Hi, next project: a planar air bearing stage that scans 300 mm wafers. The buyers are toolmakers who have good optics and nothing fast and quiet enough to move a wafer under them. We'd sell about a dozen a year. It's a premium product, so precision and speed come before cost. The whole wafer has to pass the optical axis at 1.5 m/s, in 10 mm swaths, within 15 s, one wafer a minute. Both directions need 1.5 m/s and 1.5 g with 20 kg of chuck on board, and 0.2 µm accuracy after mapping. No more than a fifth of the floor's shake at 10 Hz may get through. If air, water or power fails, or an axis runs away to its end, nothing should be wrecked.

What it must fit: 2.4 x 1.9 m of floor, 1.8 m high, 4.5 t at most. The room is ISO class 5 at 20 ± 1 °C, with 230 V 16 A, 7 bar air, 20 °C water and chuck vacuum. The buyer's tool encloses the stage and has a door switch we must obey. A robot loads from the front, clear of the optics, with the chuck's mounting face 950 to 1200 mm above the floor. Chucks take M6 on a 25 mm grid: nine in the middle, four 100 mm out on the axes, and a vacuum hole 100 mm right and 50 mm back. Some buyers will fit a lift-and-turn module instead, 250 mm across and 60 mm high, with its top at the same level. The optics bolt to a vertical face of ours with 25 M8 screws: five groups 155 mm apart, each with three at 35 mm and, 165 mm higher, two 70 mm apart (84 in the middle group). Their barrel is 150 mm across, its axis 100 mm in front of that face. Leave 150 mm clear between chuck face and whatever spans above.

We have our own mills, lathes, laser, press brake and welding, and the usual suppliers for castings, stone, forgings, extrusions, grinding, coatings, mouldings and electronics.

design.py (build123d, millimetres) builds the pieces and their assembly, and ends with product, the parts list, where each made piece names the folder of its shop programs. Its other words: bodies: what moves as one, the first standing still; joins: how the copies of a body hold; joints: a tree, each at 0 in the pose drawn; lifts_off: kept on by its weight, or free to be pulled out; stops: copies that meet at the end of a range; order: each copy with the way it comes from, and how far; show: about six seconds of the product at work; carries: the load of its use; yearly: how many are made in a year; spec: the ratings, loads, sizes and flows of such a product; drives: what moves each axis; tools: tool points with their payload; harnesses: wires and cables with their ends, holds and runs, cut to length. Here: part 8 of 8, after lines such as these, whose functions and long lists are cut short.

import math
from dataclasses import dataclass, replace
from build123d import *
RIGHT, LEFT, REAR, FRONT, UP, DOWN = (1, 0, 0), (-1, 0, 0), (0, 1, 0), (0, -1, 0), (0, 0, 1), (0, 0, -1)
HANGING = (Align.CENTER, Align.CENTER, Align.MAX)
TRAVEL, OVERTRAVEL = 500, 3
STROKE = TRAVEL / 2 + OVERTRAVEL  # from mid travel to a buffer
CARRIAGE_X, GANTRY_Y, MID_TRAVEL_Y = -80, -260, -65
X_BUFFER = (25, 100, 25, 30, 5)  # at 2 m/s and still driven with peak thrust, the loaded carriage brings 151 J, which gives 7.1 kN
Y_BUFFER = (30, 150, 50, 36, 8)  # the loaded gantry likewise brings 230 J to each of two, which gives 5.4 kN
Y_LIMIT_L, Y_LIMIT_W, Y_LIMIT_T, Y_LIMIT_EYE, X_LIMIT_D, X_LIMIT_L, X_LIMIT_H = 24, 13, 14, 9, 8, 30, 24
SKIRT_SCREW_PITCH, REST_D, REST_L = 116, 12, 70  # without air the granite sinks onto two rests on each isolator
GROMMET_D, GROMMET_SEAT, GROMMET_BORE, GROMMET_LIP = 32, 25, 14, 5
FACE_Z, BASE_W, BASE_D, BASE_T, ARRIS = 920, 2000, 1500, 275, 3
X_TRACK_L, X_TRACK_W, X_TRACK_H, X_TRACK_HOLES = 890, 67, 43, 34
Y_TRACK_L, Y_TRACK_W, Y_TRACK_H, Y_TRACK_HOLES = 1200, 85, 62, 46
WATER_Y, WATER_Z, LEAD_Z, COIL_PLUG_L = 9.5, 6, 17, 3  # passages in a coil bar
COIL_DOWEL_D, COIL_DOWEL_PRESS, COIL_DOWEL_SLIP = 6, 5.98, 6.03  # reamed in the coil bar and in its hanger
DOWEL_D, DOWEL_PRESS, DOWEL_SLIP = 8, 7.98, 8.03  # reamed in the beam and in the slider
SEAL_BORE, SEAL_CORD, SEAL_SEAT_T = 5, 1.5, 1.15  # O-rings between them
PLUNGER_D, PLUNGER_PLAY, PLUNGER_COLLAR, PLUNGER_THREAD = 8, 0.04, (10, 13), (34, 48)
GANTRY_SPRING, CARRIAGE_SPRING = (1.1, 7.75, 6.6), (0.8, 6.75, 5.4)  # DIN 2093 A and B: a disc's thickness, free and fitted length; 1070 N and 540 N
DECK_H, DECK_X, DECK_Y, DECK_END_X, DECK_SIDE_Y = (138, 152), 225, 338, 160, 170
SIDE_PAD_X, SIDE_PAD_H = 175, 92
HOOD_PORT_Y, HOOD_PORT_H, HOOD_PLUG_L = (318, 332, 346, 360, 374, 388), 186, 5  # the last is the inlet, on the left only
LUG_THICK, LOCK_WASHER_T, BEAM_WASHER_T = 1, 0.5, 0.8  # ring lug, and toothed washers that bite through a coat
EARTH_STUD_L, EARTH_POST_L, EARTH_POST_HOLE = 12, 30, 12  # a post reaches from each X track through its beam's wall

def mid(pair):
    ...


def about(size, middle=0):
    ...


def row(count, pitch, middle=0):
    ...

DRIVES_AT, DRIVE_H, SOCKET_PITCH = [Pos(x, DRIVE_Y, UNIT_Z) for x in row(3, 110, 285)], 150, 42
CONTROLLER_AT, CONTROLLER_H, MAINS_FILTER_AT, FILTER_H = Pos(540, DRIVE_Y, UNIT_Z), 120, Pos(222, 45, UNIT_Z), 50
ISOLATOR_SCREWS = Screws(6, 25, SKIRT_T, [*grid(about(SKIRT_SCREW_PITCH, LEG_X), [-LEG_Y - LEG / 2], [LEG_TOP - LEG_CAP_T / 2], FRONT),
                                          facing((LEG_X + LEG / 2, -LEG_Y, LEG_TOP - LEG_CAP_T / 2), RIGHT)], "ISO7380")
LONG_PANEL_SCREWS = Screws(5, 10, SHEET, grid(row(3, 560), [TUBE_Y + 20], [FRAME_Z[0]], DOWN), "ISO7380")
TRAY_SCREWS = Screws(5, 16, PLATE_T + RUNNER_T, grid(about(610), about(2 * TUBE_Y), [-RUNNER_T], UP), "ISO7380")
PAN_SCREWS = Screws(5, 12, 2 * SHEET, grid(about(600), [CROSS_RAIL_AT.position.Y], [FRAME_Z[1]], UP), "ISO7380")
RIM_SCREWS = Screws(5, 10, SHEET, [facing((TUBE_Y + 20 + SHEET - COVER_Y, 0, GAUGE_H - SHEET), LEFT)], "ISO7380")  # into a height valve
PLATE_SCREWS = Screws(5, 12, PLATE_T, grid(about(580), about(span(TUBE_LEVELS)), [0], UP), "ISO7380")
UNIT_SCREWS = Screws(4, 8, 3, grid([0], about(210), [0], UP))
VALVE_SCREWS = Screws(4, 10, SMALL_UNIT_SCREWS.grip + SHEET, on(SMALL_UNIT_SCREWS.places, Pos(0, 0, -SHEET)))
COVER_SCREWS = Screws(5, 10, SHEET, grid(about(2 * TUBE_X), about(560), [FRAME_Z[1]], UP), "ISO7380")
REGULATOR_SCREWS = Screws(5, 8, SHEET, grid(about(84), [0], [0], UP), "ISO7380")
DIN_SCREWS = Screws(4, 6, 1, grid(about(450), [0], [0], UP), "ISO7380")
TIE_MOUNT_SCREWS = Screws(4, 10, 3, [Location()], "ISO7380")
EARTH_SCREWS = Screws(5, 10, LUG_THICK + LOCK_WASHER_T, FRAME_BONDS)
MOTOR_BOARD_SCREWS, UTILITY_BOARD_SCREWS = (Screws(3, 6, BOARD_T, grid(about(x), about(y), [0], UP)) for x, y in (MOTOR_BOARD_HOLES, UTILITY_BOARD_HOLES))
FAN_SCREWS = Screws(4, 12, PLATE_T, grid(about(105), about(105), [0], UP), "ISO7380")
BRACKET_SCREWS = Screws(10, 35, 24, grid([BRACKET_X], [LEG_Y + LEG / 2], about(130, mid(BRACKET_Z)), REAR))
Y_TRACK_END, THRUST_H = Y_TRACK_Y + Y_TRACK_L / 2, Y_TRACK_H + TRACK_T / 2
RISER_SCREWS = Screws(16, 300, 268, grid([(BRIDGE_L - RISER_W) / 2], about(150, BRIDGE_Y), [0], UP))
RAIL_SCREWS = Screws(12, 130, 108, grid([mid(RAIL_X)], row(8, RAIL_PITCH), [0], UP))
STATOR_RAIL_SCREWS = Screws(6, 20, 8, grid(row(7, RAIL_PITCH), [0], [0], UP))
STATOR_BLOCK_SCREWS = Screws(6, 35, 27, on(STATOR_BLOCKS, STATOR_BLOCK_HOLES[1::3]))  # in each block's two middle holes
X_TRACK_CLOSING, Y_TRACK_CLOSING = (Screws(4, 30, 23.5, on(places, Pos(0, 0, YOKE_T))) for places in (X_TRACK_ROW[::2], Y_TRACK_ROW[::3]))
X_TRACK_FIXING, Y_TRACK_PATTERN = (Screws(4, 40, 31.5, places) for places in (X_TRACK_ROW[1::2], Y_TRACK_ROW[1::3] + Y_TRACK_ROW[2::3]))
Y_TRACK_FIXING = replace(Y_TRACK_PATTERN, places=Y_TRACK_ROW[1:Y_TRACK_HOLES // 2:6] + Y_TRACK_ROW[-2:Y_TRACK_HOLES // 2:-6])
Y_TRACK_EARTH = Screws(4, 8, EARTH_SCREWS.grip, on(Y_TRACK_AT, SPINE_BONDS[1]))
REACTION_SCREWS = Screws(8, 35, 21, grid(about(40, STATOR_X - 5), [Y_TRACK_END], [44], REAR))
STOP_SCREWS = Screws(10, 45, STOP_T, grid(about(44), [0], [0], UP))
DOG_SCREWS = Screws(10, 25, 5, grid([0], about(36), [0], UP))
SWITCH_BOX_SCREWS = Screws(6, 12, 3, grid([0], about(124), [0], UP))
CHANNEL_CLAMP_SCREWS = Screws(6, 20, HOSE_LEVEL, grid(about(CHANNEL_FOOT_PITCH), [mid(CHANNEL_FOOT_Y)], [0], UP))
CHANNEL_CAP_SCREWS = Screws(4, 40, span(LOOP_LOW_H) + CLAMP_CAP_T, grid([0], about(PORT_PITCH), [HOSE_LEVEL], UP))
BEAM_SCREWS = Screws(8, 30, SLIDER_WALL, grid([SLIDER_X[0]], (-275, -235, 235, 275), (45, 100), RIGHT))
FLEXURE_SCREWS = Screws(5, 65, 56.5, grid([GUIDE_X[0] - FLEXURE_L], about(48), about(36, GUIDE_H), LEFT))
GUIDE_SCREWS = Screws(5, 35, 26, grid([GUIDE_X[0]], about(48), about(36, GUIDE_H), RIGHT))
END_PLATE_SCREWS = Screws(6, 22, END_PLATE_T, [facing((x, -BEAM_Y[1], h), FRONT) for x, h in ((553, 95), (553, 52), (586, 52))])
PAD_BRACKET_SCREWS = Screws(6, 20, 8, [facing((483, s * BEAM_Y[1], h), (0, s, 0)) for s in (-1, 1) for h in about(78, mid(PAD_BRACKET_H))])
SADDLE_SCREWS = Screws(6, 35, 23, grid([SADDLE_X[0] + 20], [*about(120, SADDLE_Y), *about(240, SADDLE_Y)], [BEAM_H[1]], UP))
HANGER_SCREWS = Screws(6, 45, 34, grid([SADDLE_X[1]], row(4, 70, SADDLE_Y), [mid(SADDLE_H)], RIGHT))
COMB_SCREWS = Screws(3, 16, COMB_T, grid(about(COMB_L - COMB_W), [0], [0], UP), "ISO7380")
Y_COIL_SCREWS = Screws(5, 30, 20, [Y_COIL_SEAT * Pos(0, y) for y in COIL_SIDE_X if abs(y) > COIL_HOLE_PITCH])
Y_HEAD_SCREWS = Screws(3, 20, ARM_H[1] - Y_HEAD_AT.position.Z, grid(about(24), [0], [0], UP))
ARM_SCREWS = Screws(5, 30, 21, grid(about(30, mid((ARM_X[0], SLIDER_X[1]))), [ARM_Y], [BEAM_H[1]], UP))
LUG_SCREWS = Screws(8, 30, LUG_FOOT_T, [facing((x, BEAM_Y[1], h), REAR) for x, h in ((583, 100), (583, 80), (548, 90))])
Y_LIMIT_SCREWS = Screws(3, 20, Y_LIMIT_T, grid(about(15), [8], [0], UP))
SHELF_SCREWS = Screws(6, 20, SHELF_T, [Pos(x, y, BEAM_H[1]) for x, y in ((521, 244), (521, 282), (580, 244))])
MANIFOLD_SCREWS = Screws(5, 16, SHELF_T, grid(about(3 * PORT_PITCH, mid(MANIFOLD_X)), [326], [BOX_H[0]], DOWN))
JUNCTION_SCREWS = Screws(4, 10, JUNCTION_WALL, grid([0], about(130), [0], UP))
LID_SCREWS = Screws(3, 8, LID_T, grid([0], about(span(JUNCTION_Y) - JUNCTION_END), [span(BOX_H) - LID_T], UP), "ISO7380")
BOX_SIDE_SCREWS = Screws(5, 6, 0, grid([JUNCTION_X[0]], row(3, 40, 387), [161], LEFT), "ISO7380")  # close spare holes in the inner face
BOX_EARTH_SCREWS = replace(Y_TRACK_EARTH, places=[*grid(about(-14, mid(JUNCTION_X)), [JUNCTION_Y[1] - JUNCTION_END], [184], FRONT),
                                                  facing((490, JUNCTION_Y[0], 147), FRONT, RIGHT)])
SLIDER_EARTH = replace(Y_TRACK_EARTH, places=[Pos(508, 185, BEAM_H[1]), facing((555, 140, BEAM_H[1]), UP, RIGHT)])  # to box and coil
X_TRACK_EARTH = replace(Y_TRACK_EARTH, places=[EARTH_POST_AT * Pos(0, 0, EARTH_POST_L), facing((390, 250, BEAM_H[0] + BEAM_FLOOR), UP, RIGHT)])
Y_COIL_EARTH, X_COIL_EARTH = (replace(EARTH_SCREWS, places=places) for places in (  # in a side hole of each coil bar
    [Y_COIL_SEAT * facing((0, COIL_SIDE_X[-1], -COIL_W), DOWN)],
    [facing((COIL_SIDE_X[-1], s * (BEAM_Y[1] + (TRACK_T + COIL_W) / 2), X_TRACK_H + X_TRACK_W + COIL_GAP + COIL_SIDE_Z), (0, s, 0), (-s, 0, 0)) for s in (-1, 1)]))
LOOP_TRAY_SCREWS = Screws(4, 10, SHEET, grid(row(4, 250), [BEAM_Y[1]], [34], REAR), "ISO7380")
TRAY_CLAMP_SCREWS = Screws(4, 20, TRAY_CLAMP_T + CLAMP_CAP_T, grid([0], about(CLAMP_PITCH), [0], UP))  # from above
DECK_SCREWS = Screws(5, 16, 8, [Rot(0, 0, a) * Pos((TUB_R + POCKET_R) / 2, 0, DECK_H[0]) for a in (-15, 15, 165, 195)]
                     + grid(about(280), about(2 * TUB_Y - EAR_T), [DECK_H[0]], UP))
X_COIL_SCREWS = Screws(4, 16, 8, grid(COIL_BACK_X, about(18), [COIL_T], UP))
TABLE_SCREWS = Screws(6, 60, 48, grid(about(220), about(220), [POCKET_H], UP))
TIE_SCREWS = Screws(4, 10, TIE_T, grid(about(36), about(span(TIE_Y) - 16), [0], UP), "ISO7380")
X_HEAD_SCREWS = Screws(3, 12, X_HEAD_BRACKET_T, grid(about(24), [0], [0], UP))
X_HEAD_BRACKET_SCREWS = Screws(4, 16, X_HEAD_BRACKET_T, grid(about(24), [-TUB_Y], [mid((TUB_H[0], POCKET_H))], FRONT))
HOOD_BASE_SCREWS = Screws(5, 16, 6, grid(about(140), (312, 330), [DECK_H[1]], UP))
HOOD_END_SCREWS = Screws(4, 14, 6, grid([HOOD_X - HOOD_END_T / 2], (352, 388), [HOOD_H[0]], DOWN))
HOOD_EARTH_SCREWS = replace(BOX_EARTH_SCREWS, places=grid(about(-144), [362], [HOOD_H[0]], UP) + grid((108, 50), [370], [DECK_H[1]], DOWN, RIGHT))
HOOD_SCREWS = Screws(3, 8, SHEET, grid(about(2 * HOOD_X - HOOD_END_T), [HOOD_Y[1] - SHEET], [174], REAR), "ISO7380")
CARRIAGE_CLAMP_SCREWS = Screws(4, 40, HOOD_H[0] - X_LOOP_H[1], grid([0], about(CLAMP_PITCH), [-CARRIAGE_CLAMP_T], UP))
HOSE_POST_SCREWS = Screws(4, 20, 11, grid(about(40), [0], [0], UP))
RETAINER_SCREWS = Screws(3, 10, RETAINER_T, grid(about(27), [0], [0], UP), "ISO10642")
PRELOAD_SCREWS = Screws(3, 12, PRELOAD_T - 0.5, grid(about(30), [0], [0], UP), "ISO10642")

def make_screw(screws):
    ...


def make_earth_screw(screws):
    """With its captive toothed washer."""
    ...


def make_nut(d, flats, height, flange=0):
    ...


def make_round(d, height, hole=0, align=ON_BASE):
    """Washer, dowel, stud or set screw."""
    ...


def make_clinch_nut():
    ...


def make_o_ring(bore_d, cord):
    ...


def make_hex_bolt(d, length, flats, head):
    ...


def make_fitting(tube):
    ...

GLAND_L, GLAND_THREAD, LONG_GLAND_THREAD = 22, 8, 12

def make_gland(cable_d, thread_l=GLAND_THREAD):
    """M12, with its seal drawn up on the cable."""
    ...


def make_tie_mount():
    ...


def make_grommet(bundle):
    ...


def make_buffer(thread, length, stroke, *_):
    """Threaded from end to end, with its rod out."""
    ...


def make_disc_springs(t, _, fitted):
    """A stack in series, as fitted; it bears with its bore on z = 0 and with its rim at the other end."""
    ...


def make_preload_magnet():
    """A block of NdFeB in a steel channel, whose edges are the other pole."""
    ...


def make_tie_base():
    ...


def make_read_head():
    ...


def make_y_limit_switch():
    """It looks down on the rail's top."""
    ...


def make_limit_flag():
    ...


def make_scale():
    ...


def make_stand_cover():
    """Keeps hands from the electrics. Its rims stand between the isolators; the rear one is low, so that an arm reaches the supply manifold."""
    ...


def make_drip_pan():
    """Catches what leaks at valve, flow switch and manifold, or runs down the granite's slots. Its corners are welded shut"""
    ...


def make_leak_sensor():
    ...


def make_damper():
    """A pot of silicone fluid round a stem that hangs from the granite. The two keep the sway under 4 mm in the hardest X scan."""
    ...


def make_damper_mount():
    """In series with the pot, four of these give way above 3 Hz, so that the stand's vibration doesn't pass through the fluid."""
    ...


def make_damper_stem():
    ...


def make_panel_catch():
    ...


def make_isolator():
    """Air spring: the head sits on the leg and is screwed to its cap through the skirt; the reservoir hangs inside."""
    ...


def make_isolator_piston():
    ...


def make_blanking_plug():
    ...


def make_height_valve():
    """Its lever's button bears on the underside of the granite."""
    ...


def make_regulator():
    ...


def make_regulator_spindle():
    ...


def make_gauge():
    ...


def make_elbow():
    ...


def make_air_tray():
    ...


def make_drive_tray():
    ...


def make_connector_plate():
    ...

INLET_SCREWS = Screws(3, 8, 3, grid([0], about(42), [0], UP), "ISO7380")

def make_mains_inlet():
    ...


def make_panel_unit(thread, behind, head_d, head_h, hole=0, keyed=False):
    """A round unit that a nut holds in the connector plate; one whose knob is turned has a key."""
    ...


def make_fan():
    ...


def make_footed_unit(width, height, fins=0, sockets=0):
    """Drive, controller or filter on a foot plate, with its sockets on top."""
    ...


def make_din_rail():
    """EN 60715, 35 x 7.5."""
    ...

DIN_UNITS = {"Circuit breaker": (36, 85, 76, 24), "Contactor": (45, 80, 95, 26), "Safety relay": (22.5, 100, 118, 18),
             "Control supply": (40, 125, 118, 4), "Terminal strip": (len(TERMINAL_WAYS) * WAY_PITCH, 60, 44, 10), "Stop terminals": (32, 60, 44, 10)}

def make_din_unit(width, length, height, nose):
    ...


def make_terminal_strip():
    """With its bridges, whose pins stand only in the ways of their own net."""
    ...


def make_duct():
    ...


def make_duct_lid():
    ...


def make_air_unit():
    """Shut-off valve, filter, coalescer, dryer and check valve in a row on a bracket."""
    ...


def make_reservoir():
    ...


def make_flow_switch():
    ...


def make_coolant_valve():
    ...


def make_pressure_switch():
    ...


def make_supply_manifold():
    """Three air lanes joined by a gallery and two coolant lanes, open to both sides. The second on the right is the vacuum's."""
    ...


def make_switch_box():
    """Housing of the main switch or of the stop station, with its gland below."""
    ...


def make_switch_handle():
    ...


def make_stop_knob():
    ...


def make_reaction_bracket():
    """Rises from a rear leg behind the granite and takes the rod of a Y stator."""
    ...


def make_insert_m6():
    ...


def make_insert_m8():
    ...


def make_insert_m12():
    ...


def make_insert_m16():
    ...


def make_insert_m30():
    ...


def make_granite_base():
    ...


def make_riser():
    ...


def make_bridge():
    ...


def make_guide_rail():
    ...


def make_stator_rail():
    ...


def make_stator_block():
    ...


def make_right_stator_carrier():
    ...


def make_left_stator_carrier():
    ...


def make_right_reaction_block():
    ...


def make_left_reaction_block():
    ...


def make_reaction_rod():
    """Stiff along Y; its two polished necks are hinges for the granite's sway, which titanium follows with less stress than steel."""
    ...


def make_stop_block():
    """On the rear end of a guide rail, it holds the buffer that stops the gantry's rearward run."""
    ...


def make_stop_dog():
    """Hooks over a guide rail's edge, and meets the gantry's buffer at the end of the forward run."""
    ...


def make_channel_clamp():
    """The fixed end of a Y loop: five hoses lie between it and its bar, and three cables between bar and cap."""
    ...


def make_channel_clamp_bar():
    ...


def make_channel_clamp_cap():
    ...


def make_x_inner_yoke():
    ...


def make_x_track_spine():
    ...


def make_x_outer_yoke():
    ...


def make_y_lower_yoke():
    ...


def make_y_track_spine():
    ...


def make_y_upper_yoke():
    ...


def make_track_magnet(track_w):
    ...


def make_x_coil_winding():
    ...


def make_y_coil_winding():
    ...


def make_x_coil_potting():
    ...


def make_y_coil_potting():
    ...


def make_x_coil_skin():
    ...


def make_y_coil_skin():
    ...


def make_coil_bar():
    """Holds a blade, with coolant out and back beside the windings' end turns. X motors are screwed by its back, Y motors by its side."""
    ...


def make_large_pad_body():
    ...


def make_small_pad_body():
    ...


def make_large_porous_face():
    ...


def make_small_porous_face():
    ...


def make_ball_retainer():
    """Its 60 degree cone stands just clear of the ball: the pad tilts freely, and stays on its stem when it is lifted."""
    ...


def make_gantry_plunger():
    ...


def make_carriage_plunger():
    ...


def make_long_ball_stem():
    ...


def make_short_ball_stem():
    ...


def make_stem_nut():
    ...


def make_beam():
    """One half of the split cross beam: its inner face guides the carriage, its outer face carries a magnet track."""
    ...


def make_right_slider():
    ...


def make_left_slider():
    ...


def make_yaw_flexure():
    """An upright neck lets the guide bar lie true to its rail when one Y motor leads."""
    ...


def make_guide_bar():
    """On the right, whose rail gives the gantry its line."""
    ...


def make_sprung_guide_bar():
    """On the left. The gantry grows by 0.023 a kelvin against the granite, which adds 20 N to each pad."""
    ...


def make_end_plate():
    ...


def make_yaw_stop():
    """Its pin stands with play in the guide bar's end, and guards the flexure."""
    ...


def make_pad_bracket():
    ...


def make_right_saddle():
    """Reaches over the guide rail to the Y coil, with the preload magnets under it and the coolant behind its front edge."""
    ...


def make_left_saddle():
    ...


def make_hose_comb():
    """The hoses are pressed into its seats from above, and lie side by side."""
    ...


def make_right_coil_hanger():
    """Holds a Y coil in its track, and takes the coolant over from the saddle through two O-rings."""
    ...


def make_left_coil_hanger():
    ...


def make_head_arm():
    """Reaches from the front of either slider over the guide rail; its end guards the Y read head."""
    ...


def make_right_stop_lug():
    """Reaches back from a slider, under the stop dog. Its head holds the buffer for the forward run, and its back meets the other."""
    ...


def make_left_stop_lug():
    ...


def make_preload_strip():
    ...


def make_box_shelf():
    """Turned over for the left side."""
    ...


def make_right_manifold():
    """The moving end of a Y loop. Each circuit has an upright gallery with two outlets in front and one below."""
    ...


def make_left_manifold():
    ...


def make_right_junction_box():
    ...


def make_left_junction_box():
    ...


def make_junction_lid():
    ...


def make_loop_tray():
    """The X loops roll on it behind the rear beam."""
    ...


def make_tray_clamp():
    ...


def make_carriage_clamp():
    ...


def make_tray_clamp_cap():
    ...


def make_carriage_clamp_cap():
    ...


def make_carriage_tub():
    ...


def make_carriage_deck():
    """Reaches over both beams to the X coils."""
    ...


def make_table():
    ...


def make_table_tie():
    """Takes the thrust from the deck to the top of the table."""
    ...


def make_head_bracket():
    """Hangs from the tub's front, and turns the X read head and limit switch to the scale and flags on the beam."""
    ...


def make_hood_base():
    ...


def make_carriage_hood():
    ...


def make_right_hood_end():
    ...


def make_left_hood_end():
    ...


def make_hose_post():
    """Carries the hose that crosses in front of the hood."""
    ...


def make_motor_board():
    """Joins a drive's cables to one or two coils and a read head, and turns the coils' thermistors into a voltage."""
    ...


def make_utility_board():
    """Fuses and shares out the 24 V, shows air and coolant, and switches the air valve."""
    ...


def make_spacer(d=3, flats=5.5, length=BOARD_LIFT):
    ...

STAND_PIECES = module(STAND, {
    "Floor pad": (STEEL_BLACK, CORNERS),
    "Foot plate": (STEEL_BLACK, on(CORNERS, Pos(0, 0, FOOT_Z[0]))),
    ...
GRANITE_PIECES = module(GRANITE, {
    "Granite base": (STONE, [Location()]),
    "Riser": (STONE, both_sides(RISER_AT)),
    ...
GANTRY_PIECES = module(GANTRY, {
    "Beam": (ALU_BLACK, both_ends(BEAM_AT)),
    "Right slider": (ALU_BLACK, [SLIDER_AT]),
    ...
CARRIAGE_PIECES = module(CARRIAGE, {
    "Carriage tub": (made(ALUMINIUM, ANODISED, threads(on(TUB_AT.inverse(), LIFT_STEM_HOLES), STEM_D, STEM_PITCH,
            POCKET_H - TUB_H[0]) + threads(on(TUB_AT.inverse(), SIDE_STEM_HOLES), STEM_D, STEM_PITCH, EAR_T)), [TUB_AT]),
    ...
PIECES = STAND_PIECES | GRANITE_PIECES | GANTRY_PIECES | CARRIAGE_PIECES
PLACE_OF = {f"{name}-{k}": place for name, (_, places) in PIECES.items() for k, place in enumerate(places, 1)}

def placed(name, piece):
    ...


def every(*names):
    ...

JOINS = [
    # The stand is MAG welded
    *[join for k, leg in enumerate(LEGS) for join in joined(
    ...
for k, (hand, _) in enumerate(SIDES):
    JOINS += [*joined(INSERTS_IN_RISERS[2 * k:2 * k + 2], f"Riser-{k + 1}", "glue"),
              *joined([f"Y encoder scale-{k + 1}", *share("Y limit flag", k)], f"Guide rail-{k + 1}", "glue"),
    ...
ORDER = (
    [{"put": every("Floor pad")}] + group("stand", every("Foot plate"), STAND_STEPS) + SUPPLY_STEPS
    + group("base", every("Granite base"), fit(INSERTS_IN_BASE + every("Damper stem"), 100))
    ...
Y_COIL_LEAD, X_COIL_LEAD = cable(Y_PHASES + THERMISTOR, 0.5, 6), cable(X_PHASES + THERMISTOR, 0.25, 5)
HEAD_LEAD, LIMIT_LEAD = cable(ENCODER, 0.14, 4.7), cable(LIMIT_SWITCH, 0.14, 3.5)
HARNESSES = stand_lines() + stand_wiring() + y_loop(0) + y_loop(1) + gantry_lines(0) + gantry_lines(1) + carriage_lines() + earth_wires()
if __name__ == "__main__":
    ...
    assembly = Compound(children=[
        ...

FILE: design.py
        *placed("Panel screw", make_screw(LONG_PANEL_SCREWS)),  # Panel screw
        *placed("Panel catch", make_panel_catch()),  # Panel catch
        *placed("Isolator", make_isolator()),  # Isolator
        *placed("Isolator piston", make_isolator_piston()),  # Isolator piston
        *placed("Isolator rest", make_round(REST_D, REST_L, align=HANGING)),  # Isolator rest
        *placed("Isolator screw", make_screw(ISOLATOR_SCREWS)),  # Isolator screw
        *placed("Stand cover", make_stand_cover()),  # Stand cover
        *placed("Stand cover screw", make_screw(COVER_SCREWS)),  # Stand cover screw
        *placed("Sway damper", make_damper()),  # Sway damper
        *placed("Damper mount", make_damper_mount()),  # Damper mount
        *placed("Damper nut", make_nut(8, 13, 9.2)),  # Damper nut
        *placed("Drip pan", make_drip_pan()),  # Drip pan
        *placed("Pan screw", make_screw(PAN_SCREWS)),  # Pan screw
        *placed("Pan drain", make_panel_unit(16, 24, 14, 2, 5)),  # Pan drain
        *placed("Drain nut", make_nut(16, 24, 8)),  # Drain nut
        *placed("Leak sensor", make_leak_sensor()),  # Leak sensor
        *placed("Tie base", make_tie_base()),  # Tie base
        *placed("Bracket tie base", make_tie_base()),  # Bracket tie base
        *placed("Cover grommet", make_grommet(GROMMET_BORE)),  # Cover grommet
        *placed("Air grommet", make_grommet(8)),  # Air grommet
        *placed("Stop grommet", make_grommet(6)),  # Stop grommet
        *placed("Switch grommet", make_grommet(11)),  # Switch grommet
        *placed("Height valve", make_height_valve()),  # Height valve
        *placed("Rim screw", make_screw(RIM_SCREWS)),  # Rim screw
        *placed("Blanking plug", make_blanking_plug()),  # Blanking plug
        *placed("Regulator", make_regulator()),  # Regulator
        *placed("Regulator spindle", make_regulator_spindle()),  # Regulator spindle
        *placed("Pressure gauge", make_gauge()),  # Pressure gauge
        *placed("Regulator fitting", make_fitting(8)),  # Regulator fitting
        *placed("Regulator screw", make_screw(REGULATOR_SCREWS)),  # Regulator screw
        *placed("Valve screw", make_screw(VALVE_SCREWS)),  # Valve screw
        *placed("Supply manifold", make_supply_manifold()),  # Supply manifold
        *placed("Pan stud", make_round(5, 50)),  # Pan stud
        *placed("Supply manifold nut", make_nut(5, 8, 6.2)),  # Supply manifold nut
        *placed("Supply fitting", make_fitting(8)),  # Supply fitting
        *placed("Coolant elbow", make_elbow()),  # Coolant elbow
        *placed("Valve fitting", make_fitting(4)),  # Valve fitting
        *placed("Pressure switch", make_pressure_switch()),  # Pressure switch
        *placed("Air tray", make_air_tray()),  # Air tray
        *placed("Air unit", make_air_unit()),  # Air unit
        *placed("Reservoir", make_reservoir()),  # Reservoir
        *placed("Flow switch", make_flow_switch()),  # Flow switch
        *placed("Coolant valve", make_coolant_valve()),  # Coolant valve
        *placed("Chiller elbow", make_elbow()),  # Chiller elbow
        *placed("Coolant unit stud", make_round(4, 12)),  # Coolant unit stud
        *placed("Coolant unit nut", make_nut(4, 7, 5)),  # Coolant unit nut
        *placed("Air tray fitting", make_fitting(8)),  # Air tray fitting
        *placed("Air unit screw", make_screw(UNIT_SCREWS)),  # Air unit screw
        *placed("Drive tray", make_drive_tray()),  # Drive tray
        *placed("Servo drive", make_footed_unit(70, DRIVE_H, 11, 4)),  # Servo drive
        *placed("Motion controller", make_footed_unit(45, CONTROLLER_H, 0, 4)),  # Motion controller
        *placed("Mains filter", make_footed_unit(55, FILTER_H, 0, 2)),  # Mains filter
        *placed("Drive screw", make_screw(UNIT_SCREWS)),  # Drive screw
        *placed("DIN rail", make_din_rail()),  # DIN rail
        *placed("Circuit breaker", make_din_unit(*DIN_UNITS["Circuit breaker"])),  # Circuit breaker
        *placed("Contactor", make_din_unit(*DIN_UNITS["Contactor"])),  # Contactor
        *placed("Safety relay", make_din_unit(*DIN_UNITS["Safety relay"])),  # Safety relay
        *placed("Control supply", make_din_unit(*DIN_UNITS["Control supply"])),  # Control supply
        *placed("Terminal strip", make_terminal_strip()),  # Terminal strip
        *placed("Stop terminals", make_din_unit(*DIN_UNITS["Stop terminals"])),  # Stop terminals
        *placed("Wire duct", make_duct()),  # Wire duct
        *placed("Wire duct lid", make_duct_lid()),  # Wire duct lid
        *placed("DIN rail screw", make_screw(DIN_SCREWS)),  # DIN rail screw
        *placed("Utility board", make_utility_board()),  # Utility board
        *placed("Tray spacer", make_spacer()),  # Tray spacer
        *placed("Utility board screw", make_screw(UTILITY_BOARD_SCREWS)),  # Utility board screw
        *placed("Earth stud", make_round(5, 16)),  # Earth stud

        *placed("Earth nut", make_nut(5, 8, 5, 11.8)),  # Earth nut
        *placed("Earth screw", make_earth_screw(EARTH_SCREWS)),  # Earth screw
        *placed("Sheet stud", make_round(5, EARTH_STUD_L)),  # Sheet stud
        *placed("Sheet nut", make_nut(5, 8, 5, 11.8)),  # Sheet nut
        *placed("Tray screw", make_screw(TRAY_SCREWS)),  # Tray screw
        *placed("Connector plate", make_connector_plate()),  # Connector plate
        *placed("Connector plate screw", make_screw(PLATE_SCREWS)),  # Connector plate screw
        *placed("Bulkhead union", make_panel_unit(16, 24, 14, 12, 5)),  # Bulkhead union
        *placed("Interlock socket", make_panel_unit(16, 20, 12, 16)),  # Interlock socket
        *placed("Union nut", make_nut(16, 24, 8)),  # Union nut
        *placed("Data socket", make_panel_unit(22, 35, 24, 8)),  # Data socket
        *placed("Stop button", make_panel_unit(22, 45, 40, 44, keyed=True)),  # Stop button
        *placed("Switch nut", make_nut(22, 28, 6)),  # Switch nut
        *placed("Mains inlet", make_mains_inlet()),  # Mains inlet
        *placed("Inlet screw", make_screw(INLET_SCREWS)),  # Inlet screw
        *placed("Fan", make_fan()),  # Fan
        *placed("Fan screw", make_screw(FAN_SCREWS)),  # Fan screw
        *placed("Reaction bracket", make_reaction_bracket()),  # Reaction bracket
        *placed("Reaction bracket screw", make_screw(BRACKET_SCREWS)),  # Reaction bracket screw
        *placed("Granite base", make_granite_base()),  # Granite base
        *placed("Riser", make_riser()),  # Riser
        *placed("Bridge", make_bridge()),  # Bridge
        *placed("Insert M6", make_insert_m6()),  # Insert M6
        *placed("Insert M8", make_insert_m8()),  # Insert M8
        *placed("Insert M12", make_insert_m12()),  # Insert M12
        *placed("Insert M16", make_insert_m16()),  # Insert M16
        *placed("Insert M30", make_insert_m30()),  # Insert M30
        *placed("Damper stem", make_damper_stem()),  # Damper stem
        *placed("Main switch", make_switch_box()),  # Main switch
        *placed("Main switch handle", make_switch_handle()),  # Main switch handle
        *placed("Stop station", make_switch_box()),  # Stop station
        *placed("Station stop button", make_stop_knob()),  # Station stop button
        *placed("Reset button", make_round(28, 10)),  # Reset button
        *placed("Switch box screw", make_screw(SWITCH_BOX_SCREWS)),  # Switch box screw
        *placed("Riser screw", make_screw(RISER_SCREWS)),  # Riser screw
        *placed("Bridge stud", make_round(30, 420, align=HANGING)),  # Bridge stud
        *placed("Bridge washer", make_round(56, 4, 31)),  # Bridge washer
        *placed("Bridge nut", make_nut(30, 46, 25.6)),  # Bridge nut
        *placed("Guide rail", make_guide_rail()),  # Guide rail
        *placed("Guide rail screw", make_screw(RAIL_SCREWS)),  # Guide rail screw
        *placed("Y encoder scale", make_scale()),  # Y encoder scale
        *placed("Y limit flag", make_limit_flag()),  # Y limit flag
        *placed("Stator rail", make_stator_rail()),  # Stator rail
        *placed("Stator block", make_stator_block()),  # Stator block
        *placed("Stator rail screw", make_screw(STATOR_RAIL_SCREWS)),  # Stator rail screw
        *placed("Right stator carrier", make_right_stator_carrier()),  # Right stator carrier
        *placed("Left stator carrier", make_left_stator_carrier()),  # Left stator carrier
        *placed("Stator block screw", make_screw(STATOR_BLOCK_SCREWS)),  # Stator block screw
        *placed("Y lower yoke", make_y_lower_yoke()),  # Y lower yoke
        *placed("Y track spine", make_y_track_spine()),  # Y track spine
        *placed("Y upper yoke", make_y_upper_yoke()),  # Y upper yoke
        *placed("Y track magnet", make_track_magnet(Y_TRACK_W)),  # Y track magnet
        *placed("Y closing screw", make_screw(Y_TRACK_CLOSING)),  # Y closing screw
        *placed("Y track screw", make_screw(Y_TRACK_FIXING)),  # Y track screw
        *placed("Y track earth screw", make_earth_screw(Y_TRACK_EARTH)),  # Y track earth screw
        *placed("Right reaction block", make_right_reaction_block()),  # Right reaction block
        *placed("Left reaction block", make_left_reaction_block()),  # Left reaction block
        *placed("Reaction block screw", make_screw(REACTION_SCREWS)),  # Reaction block screw
        *placed("Reaction rod", make_reaction_rod()),  # Reaction rod
        *placed("Rod jam nut", make_nut(12, 18, 6)),  # Rod jam nut
        *placed("Rod lock nut", make_nut(12, 18, 10.8)),  # Rod lock nut
        *placed("Rod nut", make_nut(12, 18, 10.8)),  # Rod nut
        *placed("Stop block", make_stop_block()),  # Stop block
        *placed("Stop block screw", make_screw(STOP_SCREWS)),  # Stop block screw
        *placed("Y buffer", make_buffer(*Y_BUFFER)),  # Y buffer
        *placed("Y buffer nut", make_nut(Y_BUFFER[0], *Y_BUFFER[3:])),  # Y buffer nut
        *placed("Stop dog", make_stop_dog()),  # Stop dog
        *placed("Stop dog screw", make_screw(DOG_SCREWS)),  # Stop dog screw
        *placed("Channel clamp", make_channel_clamp()),  # Channel clamp
        *placed("Channel clamp screw", make_screw(CHANNEL_CLAMP_SCREWS)),  # Channel clamp screw
        *placed("Channel clamp bar", make_channel_clamp_bar()),  # Channel clamp bar
        *placed("Channel clamp cap", make_channel_clamp_cap()),  # Channel clamp cap
        *placed("Channel cap screw", make_screw(CHANNEL_CAP_SCREWS)),  # Channel cap screw
        *placed("Beam", make_beam()),  # Beam
        *placed("Right slider", make_right_slider()),  # Right slider
        *placed("Left slider", make_left_slider()),  # Left slider
        *placed("Beam dowel", make_round(DOWEL_D, 24)),  # Beam dowel
        *placed("Beam lock washer", make_round(15, BEAM_WASHER_T, 8.4)),  # Beam lock washer
        *placed("Beam screw", make_screw(BEAM_SCREWS)),  # Beam screw
        *placed("Preload strip", make_preload_strip()),  # Preload strip
        *placed("X encoder scale", make_scale()),  # X encoder scale
        *placed("X limit flag", make_limit_flag()),  # X limit flag
        *placed("X inner yoke", make_x_inner_yoke()),  # X inner yoke
        *placed("X track spine", make_x_track_spine()),  # X track spine
        *placed("X outer yoke", make_x_outer_yoke()),  # X outer yoke
        *placed("X track magnet", make_track_magnet(X_TRACK_W)),  # X track magnet
        *placed("X closing screw", make_screw(X_TRACK_CLOSING)),  # X closing screw
        *placed("X track screw", make_screw(X_TRACK_FIXING)),  # X track screw
        *placed("Earth post", make_spacer(4, 7, EARTH_POST_L)),  # Earth post
        *placed("X track earth screw", make_earth_screw(X_TRACK_EARTH)),  # X track earth screw
        *placed("Slider earth screw", make_earth_screw(SLIDER_EARTH)),  # Slider earth screw
        *placed("X buffer", make_buffer(*X_BUFFER)),  # X buffer
        *placed("X buffer nut", make_nut(X_BUFFER[0], *X_BUFFER[3:])),  # X buffer nut
        *placed("Right stop lug", make_right_stop_lug()),  # Right stop lug
        *placed("Left stop lug", make_left_stop_lug()),  # Left stop lug
        *placed("Gantry buffer", make_buffer(*Y_BUFFER)),  # Gantry buffer
        *placed("Gantry buffer nut", make_nut(Y_BUFFER[0], *Y_BUFFER[3:])),  # Gantry buffer nut
        *placed("Stop lug screw", make_screw(LUG_SCREWS)),  # Stop lug screw
        *placed("Y limit switch", make_y_limit_switch()),  # Y limit switch
        *placed("Y limit screw", make_screw(Y_LIMIT_SCREWS)),  # Y limit screw
        *placed("Yaw flexure", make_yaw_flexure()),  # Yaw flexure
        *placed("Flexure screw", make_screw(FLEXURE_SCREWS)),  # Flexure screw
        *placed("Guide bar", make_guide_bar()),  # Guide bar
        *placed("Sprung guide bar", make_sprung_guide_bar()),  # Sprung guide bar
        *placed("Guide bar screw", make_screw(GUIDE_SCREWS)),  # Guide bar screw
        *placed("End plate", make_end_plate()),  # End plate
        *placed("End plate screw", make_screw(END_PLATE_SCREWS)),  # End plate screw
        *placed("Yaw stop", make_yaw_stop()),  # Yaw stop
        *placed("Pad bracket", make_pad_bracket()),  # Pad bracket
        *placed("Pad bracket screw", make_screw(PAD_BRACKET_SCREWS)),  # Pad bracket screw
        *placed("Lift pad body", make_small_pad_body()),  # Lift pad body
        *placed("Lift porous face", make_small_porous_face()),  # Lift porous face
        *placed("Large pad body", make_large_pad_body()),  # Large pad body
        *placed("Large porous face", make_large_porous_face()),  # Large porous face
        *placed("Gantry ball retainer", make_ball_retainer()),  # Gantry ball retainer
        *placed("Gantry retainer screw", make_screw(RETAINER_SCREWS)),  # Gantry retainer screw
        *placed("Gantry pad fitting", make_fitting(6)),  # Gantry pad fitting
        *placed("Gantry lift stem", make_long_ball_stem()),  # Gantry lift stem
        *placed("Gantry guide stem", make_short_ball_stem()),  # Gantry guide stem
        *placed("Gantry plunger", make_gantry_plunger()),  # Gantry plunger
        *placed("Gantry disc springs", make_disc_springs(*GANTRY_SPRING)),  # Gantry disc springs
        *placed("Gantry plunger nut", make_nut(PLUNGER_D, 13, 9.2)),  # Gantry plunger nut
        *placed("Stem nut", make_stem_nut()),  # Stem nut
        *placed("Guide lock nut", make_nut(12, 18, 6)),  # Guide lock nut
        *placed("Right saddle", make_right_saddle()),  # Right saddle
        *placed("Left saddle", make_left_saddle()),  # Left saddle
        *placed("Saddle dowel", make_round(DOWEL_D, 20)),  # Saddle dowel
        *placed("Saddle screw", make_screw(SADDLE_SCREWS)),  # Saddle screw
        *placed("Saddle magnet", make_preload_magnet()),  # Saddle magnet
        *placed("Saddle magnet screw", make_screw(PRELOAD_SCREWS)),  # Saddle magnet screw
        *placed("Hose comb", make_hose_comb()),  # Hose comb
        *placed("Hose comb screw", make_screw(COMB_SCREWS)),  # Hose comb screw
        *placed("Head arm", make_head_arm()),  # Head arm
        *placed("Head arm screw", make_screw(ARM_SCREWS)),  # Head arm screw
        *placed("Y encoder head", make_read_head()),  # Y encoder head
        *placed("Y head screw", make_screw(Y_HEAD_SCREWS)),  # Y head screw
        *placed("Right coil hanger", make_right_coil_hanger()),  # Right coil hanger
        *placed("Left coil hanger", make_left_coil_hanger()),  # Left coil hanger
        *placed("Hanger screw", make_screw(HANGER_SCREWS)),  # Hanger screw
        *placed("Y coil bar", make_coil_bar()),  # Y coil bar
        *placed("Y coil winding", make_y_coil_winding()),  # Y coil winding
        *placed("Y coil potting", make_y_coil_potting()),  # Y coil potting
        *placed("Y coil skin", make_y_coil_skin()),  # Y coil skin
        *placed("Y coil plug", make_round(5, COIL_PLUG_L, align=HANGING)),  # Y coil plug
        *placed("Y coil fitting", make_fitting(6)),  # Y coil fitting
        *placed("Y coil gland", make_gland(6)),  # Y coil gland
        *placed("Y coil dowel", make_round(COIL_DOWEL_D, 24)),  # Y coil dowel
        *placed("Y coil screw", make_screw(Y_COIL_SCREWS)),  # Y coil screw
        *placed("Y coil earth screw", make_earth_screw(Y_COIL_EARTH)),  # Y coil earth screw
        *placed("Coolant seal", make_o_ring(SEAL_BORE, SEAL_CORD)),  # Coolant seal
        *placed("Coolant fitting", make_fitting(6)),  # Coolant fitting
        *placed("Box shelf", make_box_shelf()),  # Box shelf
        *placed("Shelf screw", make_screw(SHELF_SCREWS)),  # Shelf screw
        *placed("Right manifold", make_right_manifold()),  # Right manifold
        *placed("Left manifold", make_left_manifold()),  # Left manifold
        *placed("Manifold screw", make_screw(MANIFOLD_SCREWS)),  # Manifold screw
        *placed("Loop fitting", make_fitting(8)),  # Loop fitting
        *placed("Outlet fitting", make_fitting(6)),  # Outlet fitting
        *placed("Feed fitting", make_fitting(4)),  # Feed fitting
        *placed("Outlet plug", make_hex_bolt(5, 4, 9, 7)),  # Outlet plug
        *placed("Loop gland", make_gland(7)),  # Loop gland
        *placed("Limit gland", make_gland(LIMIT_LEAD["d"])),  # Limit gland
        *placed("Right junction box", make_right_junction_box()),  # Right junction box
        *placed("Left junction box", make_left_junction_box()),  # Left junction box
        *placed("Junction box screw", make_screw(JUNCTION_SCREWS)),  # Junction box screw
        *placed("Box side screw", make_screw(BOX_SIDE_SCREWS)),  # Box side screw
        *placed("Head gland", make_gland(HEAD_LEAD["d"], LONG_GLAND_THREAD)),  # Head gland
        *placed("Y lead gland", make_gland(Y_COIL_LEAD["d"], LONG_GLAND_THREAD)),  # Y lead gland
        *placed("Box gland", make_gland(6)),  # Box gland
        *placed("Box board", make_motor_board()),  # Box board
        *placed("Box board screw", make_screw(MOTOR_BOARD_SCREWS)),  # Box board screw
        *placed("Box earth screw", make_earth_screw(BOX_EARTH_SCREWS)),  # Box earth screw
        *placed("Junction lid", make_junction_lid()),  # Junction lid
        *placed("Lid stud", make_round(4, EARTH_STUD_L)),  # Lid stud
        *placed("Lid nut", make_nut(4, 7, 4, 10)),  # Lid nut
        *placed("Junction lid screw", make_screw(LID_SCREWS)),  # Junction lid screw
        *placed("Loop tray", make_loop_tray()),  # Loop tray
        *placed("Loop tray screw", make_screw(LOOP_TRAY_SCREWS)),  # Loop tray screw
        *placed("Clinch nut", make_clinch_nut()),  # Clinch nut
        *placed("Tray clamp", make_tray_clamp()),  # Tray clamp
        *placed("Tray clamp cap", make_tray_clamp_cap()),  # Tray clamp cap
        *placed("Tray clamp screw", make_screw(TRAY_CLAMP_SCREWS)),  # Tray clamp screw
        *placed("Gantry tie mount", make_tie_mount()),  # Gantry tie mount
        *placed("Gantry tie screw", make_screw(TIE_MOUNT_SCREWS)),  # Gantry tie screw
        *placed("Carriage tub", make_carriage_tub()),  # Carriage tub
        *placed("Carriage deck", make_carriage_deck()),  # Carriage deck
        *placed("Deck screw", make_screw(DECK_SCREWS)),  # Deck screw
        *placed("Deck magnet", make_preload_magnet()),  # Deck magnet
        *placed("Deck magnet screw", make_screw(PRELOAD_SCREWS)),  # Deck magnet screw
        *placed("Table", make_table()),  # Table
        *placed("Table fitting", make_fitting(4)),  # Table fitting
        *placed("Table screw", make_screw(TABLE_SCREWS)),  # Table screw
        *placed("Table tie", make_table_tie()),  # Table tie
        *placed("Table tie screw", make_screw(TIE_SCREWS)),  # Table tie screw
        *placed("Small pad body", make_small_pad_body()),  # Small pad body
        *placed("Small porous face", make_small_porous_face()),  # Small porous face
        *placed("Carriage ball retainer", make_ball_retainer()),  # Carriage ball retainer
        *placed("Carriage retainer screw", make_screw(RETAINER_SCREWS)),  # Carriage retainer screw
        *placed("Carriage pad fitting", make_fitting(4)),  # Carriage pad fitting
        *placed("Carriage lift stem", make_long_ball_stem()),  # Carriage lift stem
        *placed("Carriage guide stem", make_short_ball_stem()),  # Carriage guide stem
        *placed("Carriage plunger", make_carriage_plunger()),  # Carriage plunger
        *placed("Carriage disc springs", make_disc_springs(*CARRIAGE_SPRING)),  # Carriage disc springs
        *placed("Carriage plunger nut", make_nut(PLUNGER_D, 13, 9.2)),  # Carriage plunger nut
        *placed("Carriage lock nut", make_nut(12, 18, 6)),  # Carriage lock nut
        *placed("X coil bar", make_coil_bar()),  # X coil bar
        *placed("X coil winding", make_x_coil_winding()),  # X coil winding
        *placed("X coil potting", make_x_coil_potting()),  # X coil potting
        *placed("X coil skin", make_x_coil_skin()),  # X coil skin
        *placed("X coil plug", make_round(5, COIL_PLUG_L, align=HANGING)),  # X coil plug
        *placed("X coil fitting", make_fitting(4)),  # X coil fitting
        *placed("X coil gland", make_gland(5)),  # X coil gland
        *placed("X coil screw", make_screw(X_COIL_SCREWS)),  # X coil screw
        *placed("X coil earth screw", make_earth_screw(X_COIL_EARTH)),  # X coil earth screw
        *placed("Head bracket", make_head_bracket()),  # Head bracket
        *placed("X limit switch", make_round(X_LIMIT_D, X_LIMIT_L)),  # X limit switch
        *placed("X limit nut", make_nut(X_LIMIT_D, 13, 4)),  # X limit nut
        *placed("Head bracket screw", make_screw(X_HEAD_BRACKET_SCREWS)),  # Head bracket screw
        *placed("X encoder head", make_read_head()),  # X encoder head
        *placed("X head screw", make_screw(X_HEAD_SCREWS)),  # X head screw
        *placed("Hood base", make_hood_base()),  # Hood base
        *placed("Hood base screw", make_screw(HOOD_BASE_SCREWS)),  # Hood base screw
        *placed("Right hood end", make_right_hood_end()),  # Right hood end
        *placed("Left hood end", make_left_hood_end()),  # Left hood end
        *placed("Hood end screw", make_screw(HOOD_END_SCREWS)),  # Hood end screw
        *placed("Hood end plug", make_round(5, HOOD_PLUG_L, align=HANGING)),  # Hood end plug
        *placed("Hood fitting", make_fitting(4)),  # Hood fitting
        *placed("Cross air fitting", make_fitting(6)),  # Cross air fitting
        *placed("Hood end gland", make_gland(5)),  # Hood end gland
        *placed("X limit gland", make_gland(LIMIT_LEAD["d"])),  # X limit gland
        *placed("Hood base gland", make_gland(6)),  # Hood base gland
        *placed("Hood board", make_motor_board()),  # Hood board
        *placed("Hood spacer", make_spacer()),  # Hood spacer
        *placed("Hood board screw", make_screw(MOTOR_BOARD_SCREWS)),  # Hood board screw
        *placed("Hood earth screw", make_earth_screw(HOOD_EARTH_SCREWS)),  # Hood earth screw
        *placed("Carriage hood", make_carriage_hood()),  # Carriage hood
        *placed("Hood stud", make_round(4, EARTH_STUD_L)),  # Hood stud
        *placed("Hood nut", make_nut(4, 7, 4, 10)),  # Hood nut
        *placed("Hood screw", make_screw(HOOD_SCREWS)),  # Hood screw
        *placed("Carriage clamp", make_carriage_clamp()),  # Carriage clamp
        *placed("Carriage clamp cap", make_carriage_clamp_cap()),  # Carriage clamp cap
        *placed("Carriage clamp screw", make_screw(CARRIAGE_CLAMP_SCREWS)),  # Carriage clamp screw
        *placed("Hose post", make_hose_post()),  # Hose post
        *placed("Hose post screw", make_screw(HOSE_POST_SCREWS)),  # Hose post screw
    ])

X_RANGE, Y_RANGE = about(2 * STROKE, -CARRIAGE_X), about(2 * STROKE, MID_TRAVEL_Y - GANTRY_Y)
X_WORK, Y_WORK = about(TRAVEL, -CARRIAGE_X), about(TRAVEL, MID_TRAVEL_Y - GANTRY_Y)


def flow(medium, bar, inlet, outlet):
    return {"of": medium, "bar": bar} | {key: list((PLACE_OF[fitting] * Pos(0, 0, 10)).position) for key, fitting in (("in", inlet), ("out", outlet))}


product = {
    "name": "planar air bearing wafer scanner stage",
    "yearly": 12,
    "pieces": {name: kind if "bought" in kind else {"folder": name.lower().replace(" ", "_")} | kind for name, (kind, _) in PIECES.items()},
    # The granite floats 6 mm each way on its isolators while the Y stators slide on it, and the pads tilt on their balls and flexures.
    "bodies": {"frame": every(*STAND_PIECES, *GRANITE_PIECES), "gantry": every(*GANTRY_PIECES), "carriage": every(*CARRIAGE_PIECES)},
    "joins": JOINS,
    "joints": [
        {"name": "y axis", "type": "slide", "on": "frame", "moves": "gantry", "at": [0, GANTRY_Y, FACE_Z + THRUST_H], "axis": REAR, "range": Y_RANGE},
        # Weight and magnets keep the carriage on the granite
        {"name": "x axis", "type": "slide", "on": "gantry", "moves": "carriage", "at": [CARRIAGE_X, GANTRY_Y, FACE_Z + SIDE_PAD_H], "axis": RIGHT,
         "range": X_RANGE, "lifts_off": True},
    ],
    # The ranges end where the buffers are touched; those on the left meet together with those on the right
    "stops": [
        {"joint": "y axis", "at": Y_RANGE[0], "between": ["Gantry buffer-1", "Stop dog-1"]},
        {"joint": "y axis", "at": Y_RANGE[1], "between": ["Right stop lug-1", "Y buffer-1"]},
        {"joint": "x axis", "at": X_RANGE[0], "between": ["Carriage tub-1", "X buffer-2"]},
        {"joint": "x axis", "at": X_RANGE[1], "between": ["Carriage tub-1", "X buffer-1"]},
    ],
    # Two ironless motors an axis, at 5 A lasting and 25 A peak: 56 N/A each in Y, 74 N/A for the pair in X, whose peak falls off above 1 m/s.
    # Each drive names one motor and gives the thrust of both
    "drives": [
        {"joint": "y axis", "by": ["Y upper yoke-1", "Y coil bar-1"], "rated": 540, "peak": 2700, "speed": 2000, "brake": False},
        {"joint": "x axis", "by": ["X outer yoke-1", "X coil bar-2"], "rated": 360, "peak": 1800, "speed": 2000, "brake": False},
    ],
    "tools": [{"on": "Table-1", "at": [CARRIAGE_X, GANTRY_Y, FACE_Z + DECK_H[1]], "payload_kg": 25}],
    "carries": [{"on": ["Table-1"], "newtons": 245}],
    "harnesses": HARNESSES,
    "order": ORDER,
    "show": [
        {"move": {"x axis": X_WORK[0], "y axis": Y_WORK[0]}, "seconds": 0.7},
        *[step for k, y in enumerate(row(4, TRAVEL / 3, mid(Y_WORK))[1:])
          for step in ({"move": {"x axis": X_WORK[1 - k % 2]}, "seconds": 0.8}, {"move": {"y axis": y}, "seconds": 0.4})],
        {"move": {"x axis": X_WORK[0]}, "seconds": 0.8},
        {"move": {"x axis": 0, "y axis": 0}, "seconds": 1},
    ],
    "spec": {
        "grams": 3800000,
        "wafer": 300, "bar": 5.5, "volts": 230, "watts": 3000, "range_c": [19, 21],
        "mates": [["Table-1", "table holes M6", [CARRIAGE_X, GANTRY_Y, FACE_Z + DECK_H[1]], UP]],
        "flows": [flow("water", 3, "Y coil fitting-2", "Y coil fitting-1"), flow("water", 3, "X coil fitting-4", "X coil fitting-3"),
                  flow("water", 3, "Coolant fitting-2", "Coolant fitting-4"), flow("air", 5.5, "Loop fitting-1", "Outlet fitting-1")],
        "work": [{"drive": "y axis", "by": "motor", "out": "y axis", "travel": TRAVEL, "newtons": 500, "rated": 540},
                 {"drive": "x axis", "by": "motor", "out": "x axis", "travel": TRAVEL, "newtons": 340, "rated": 360}],
    },
}
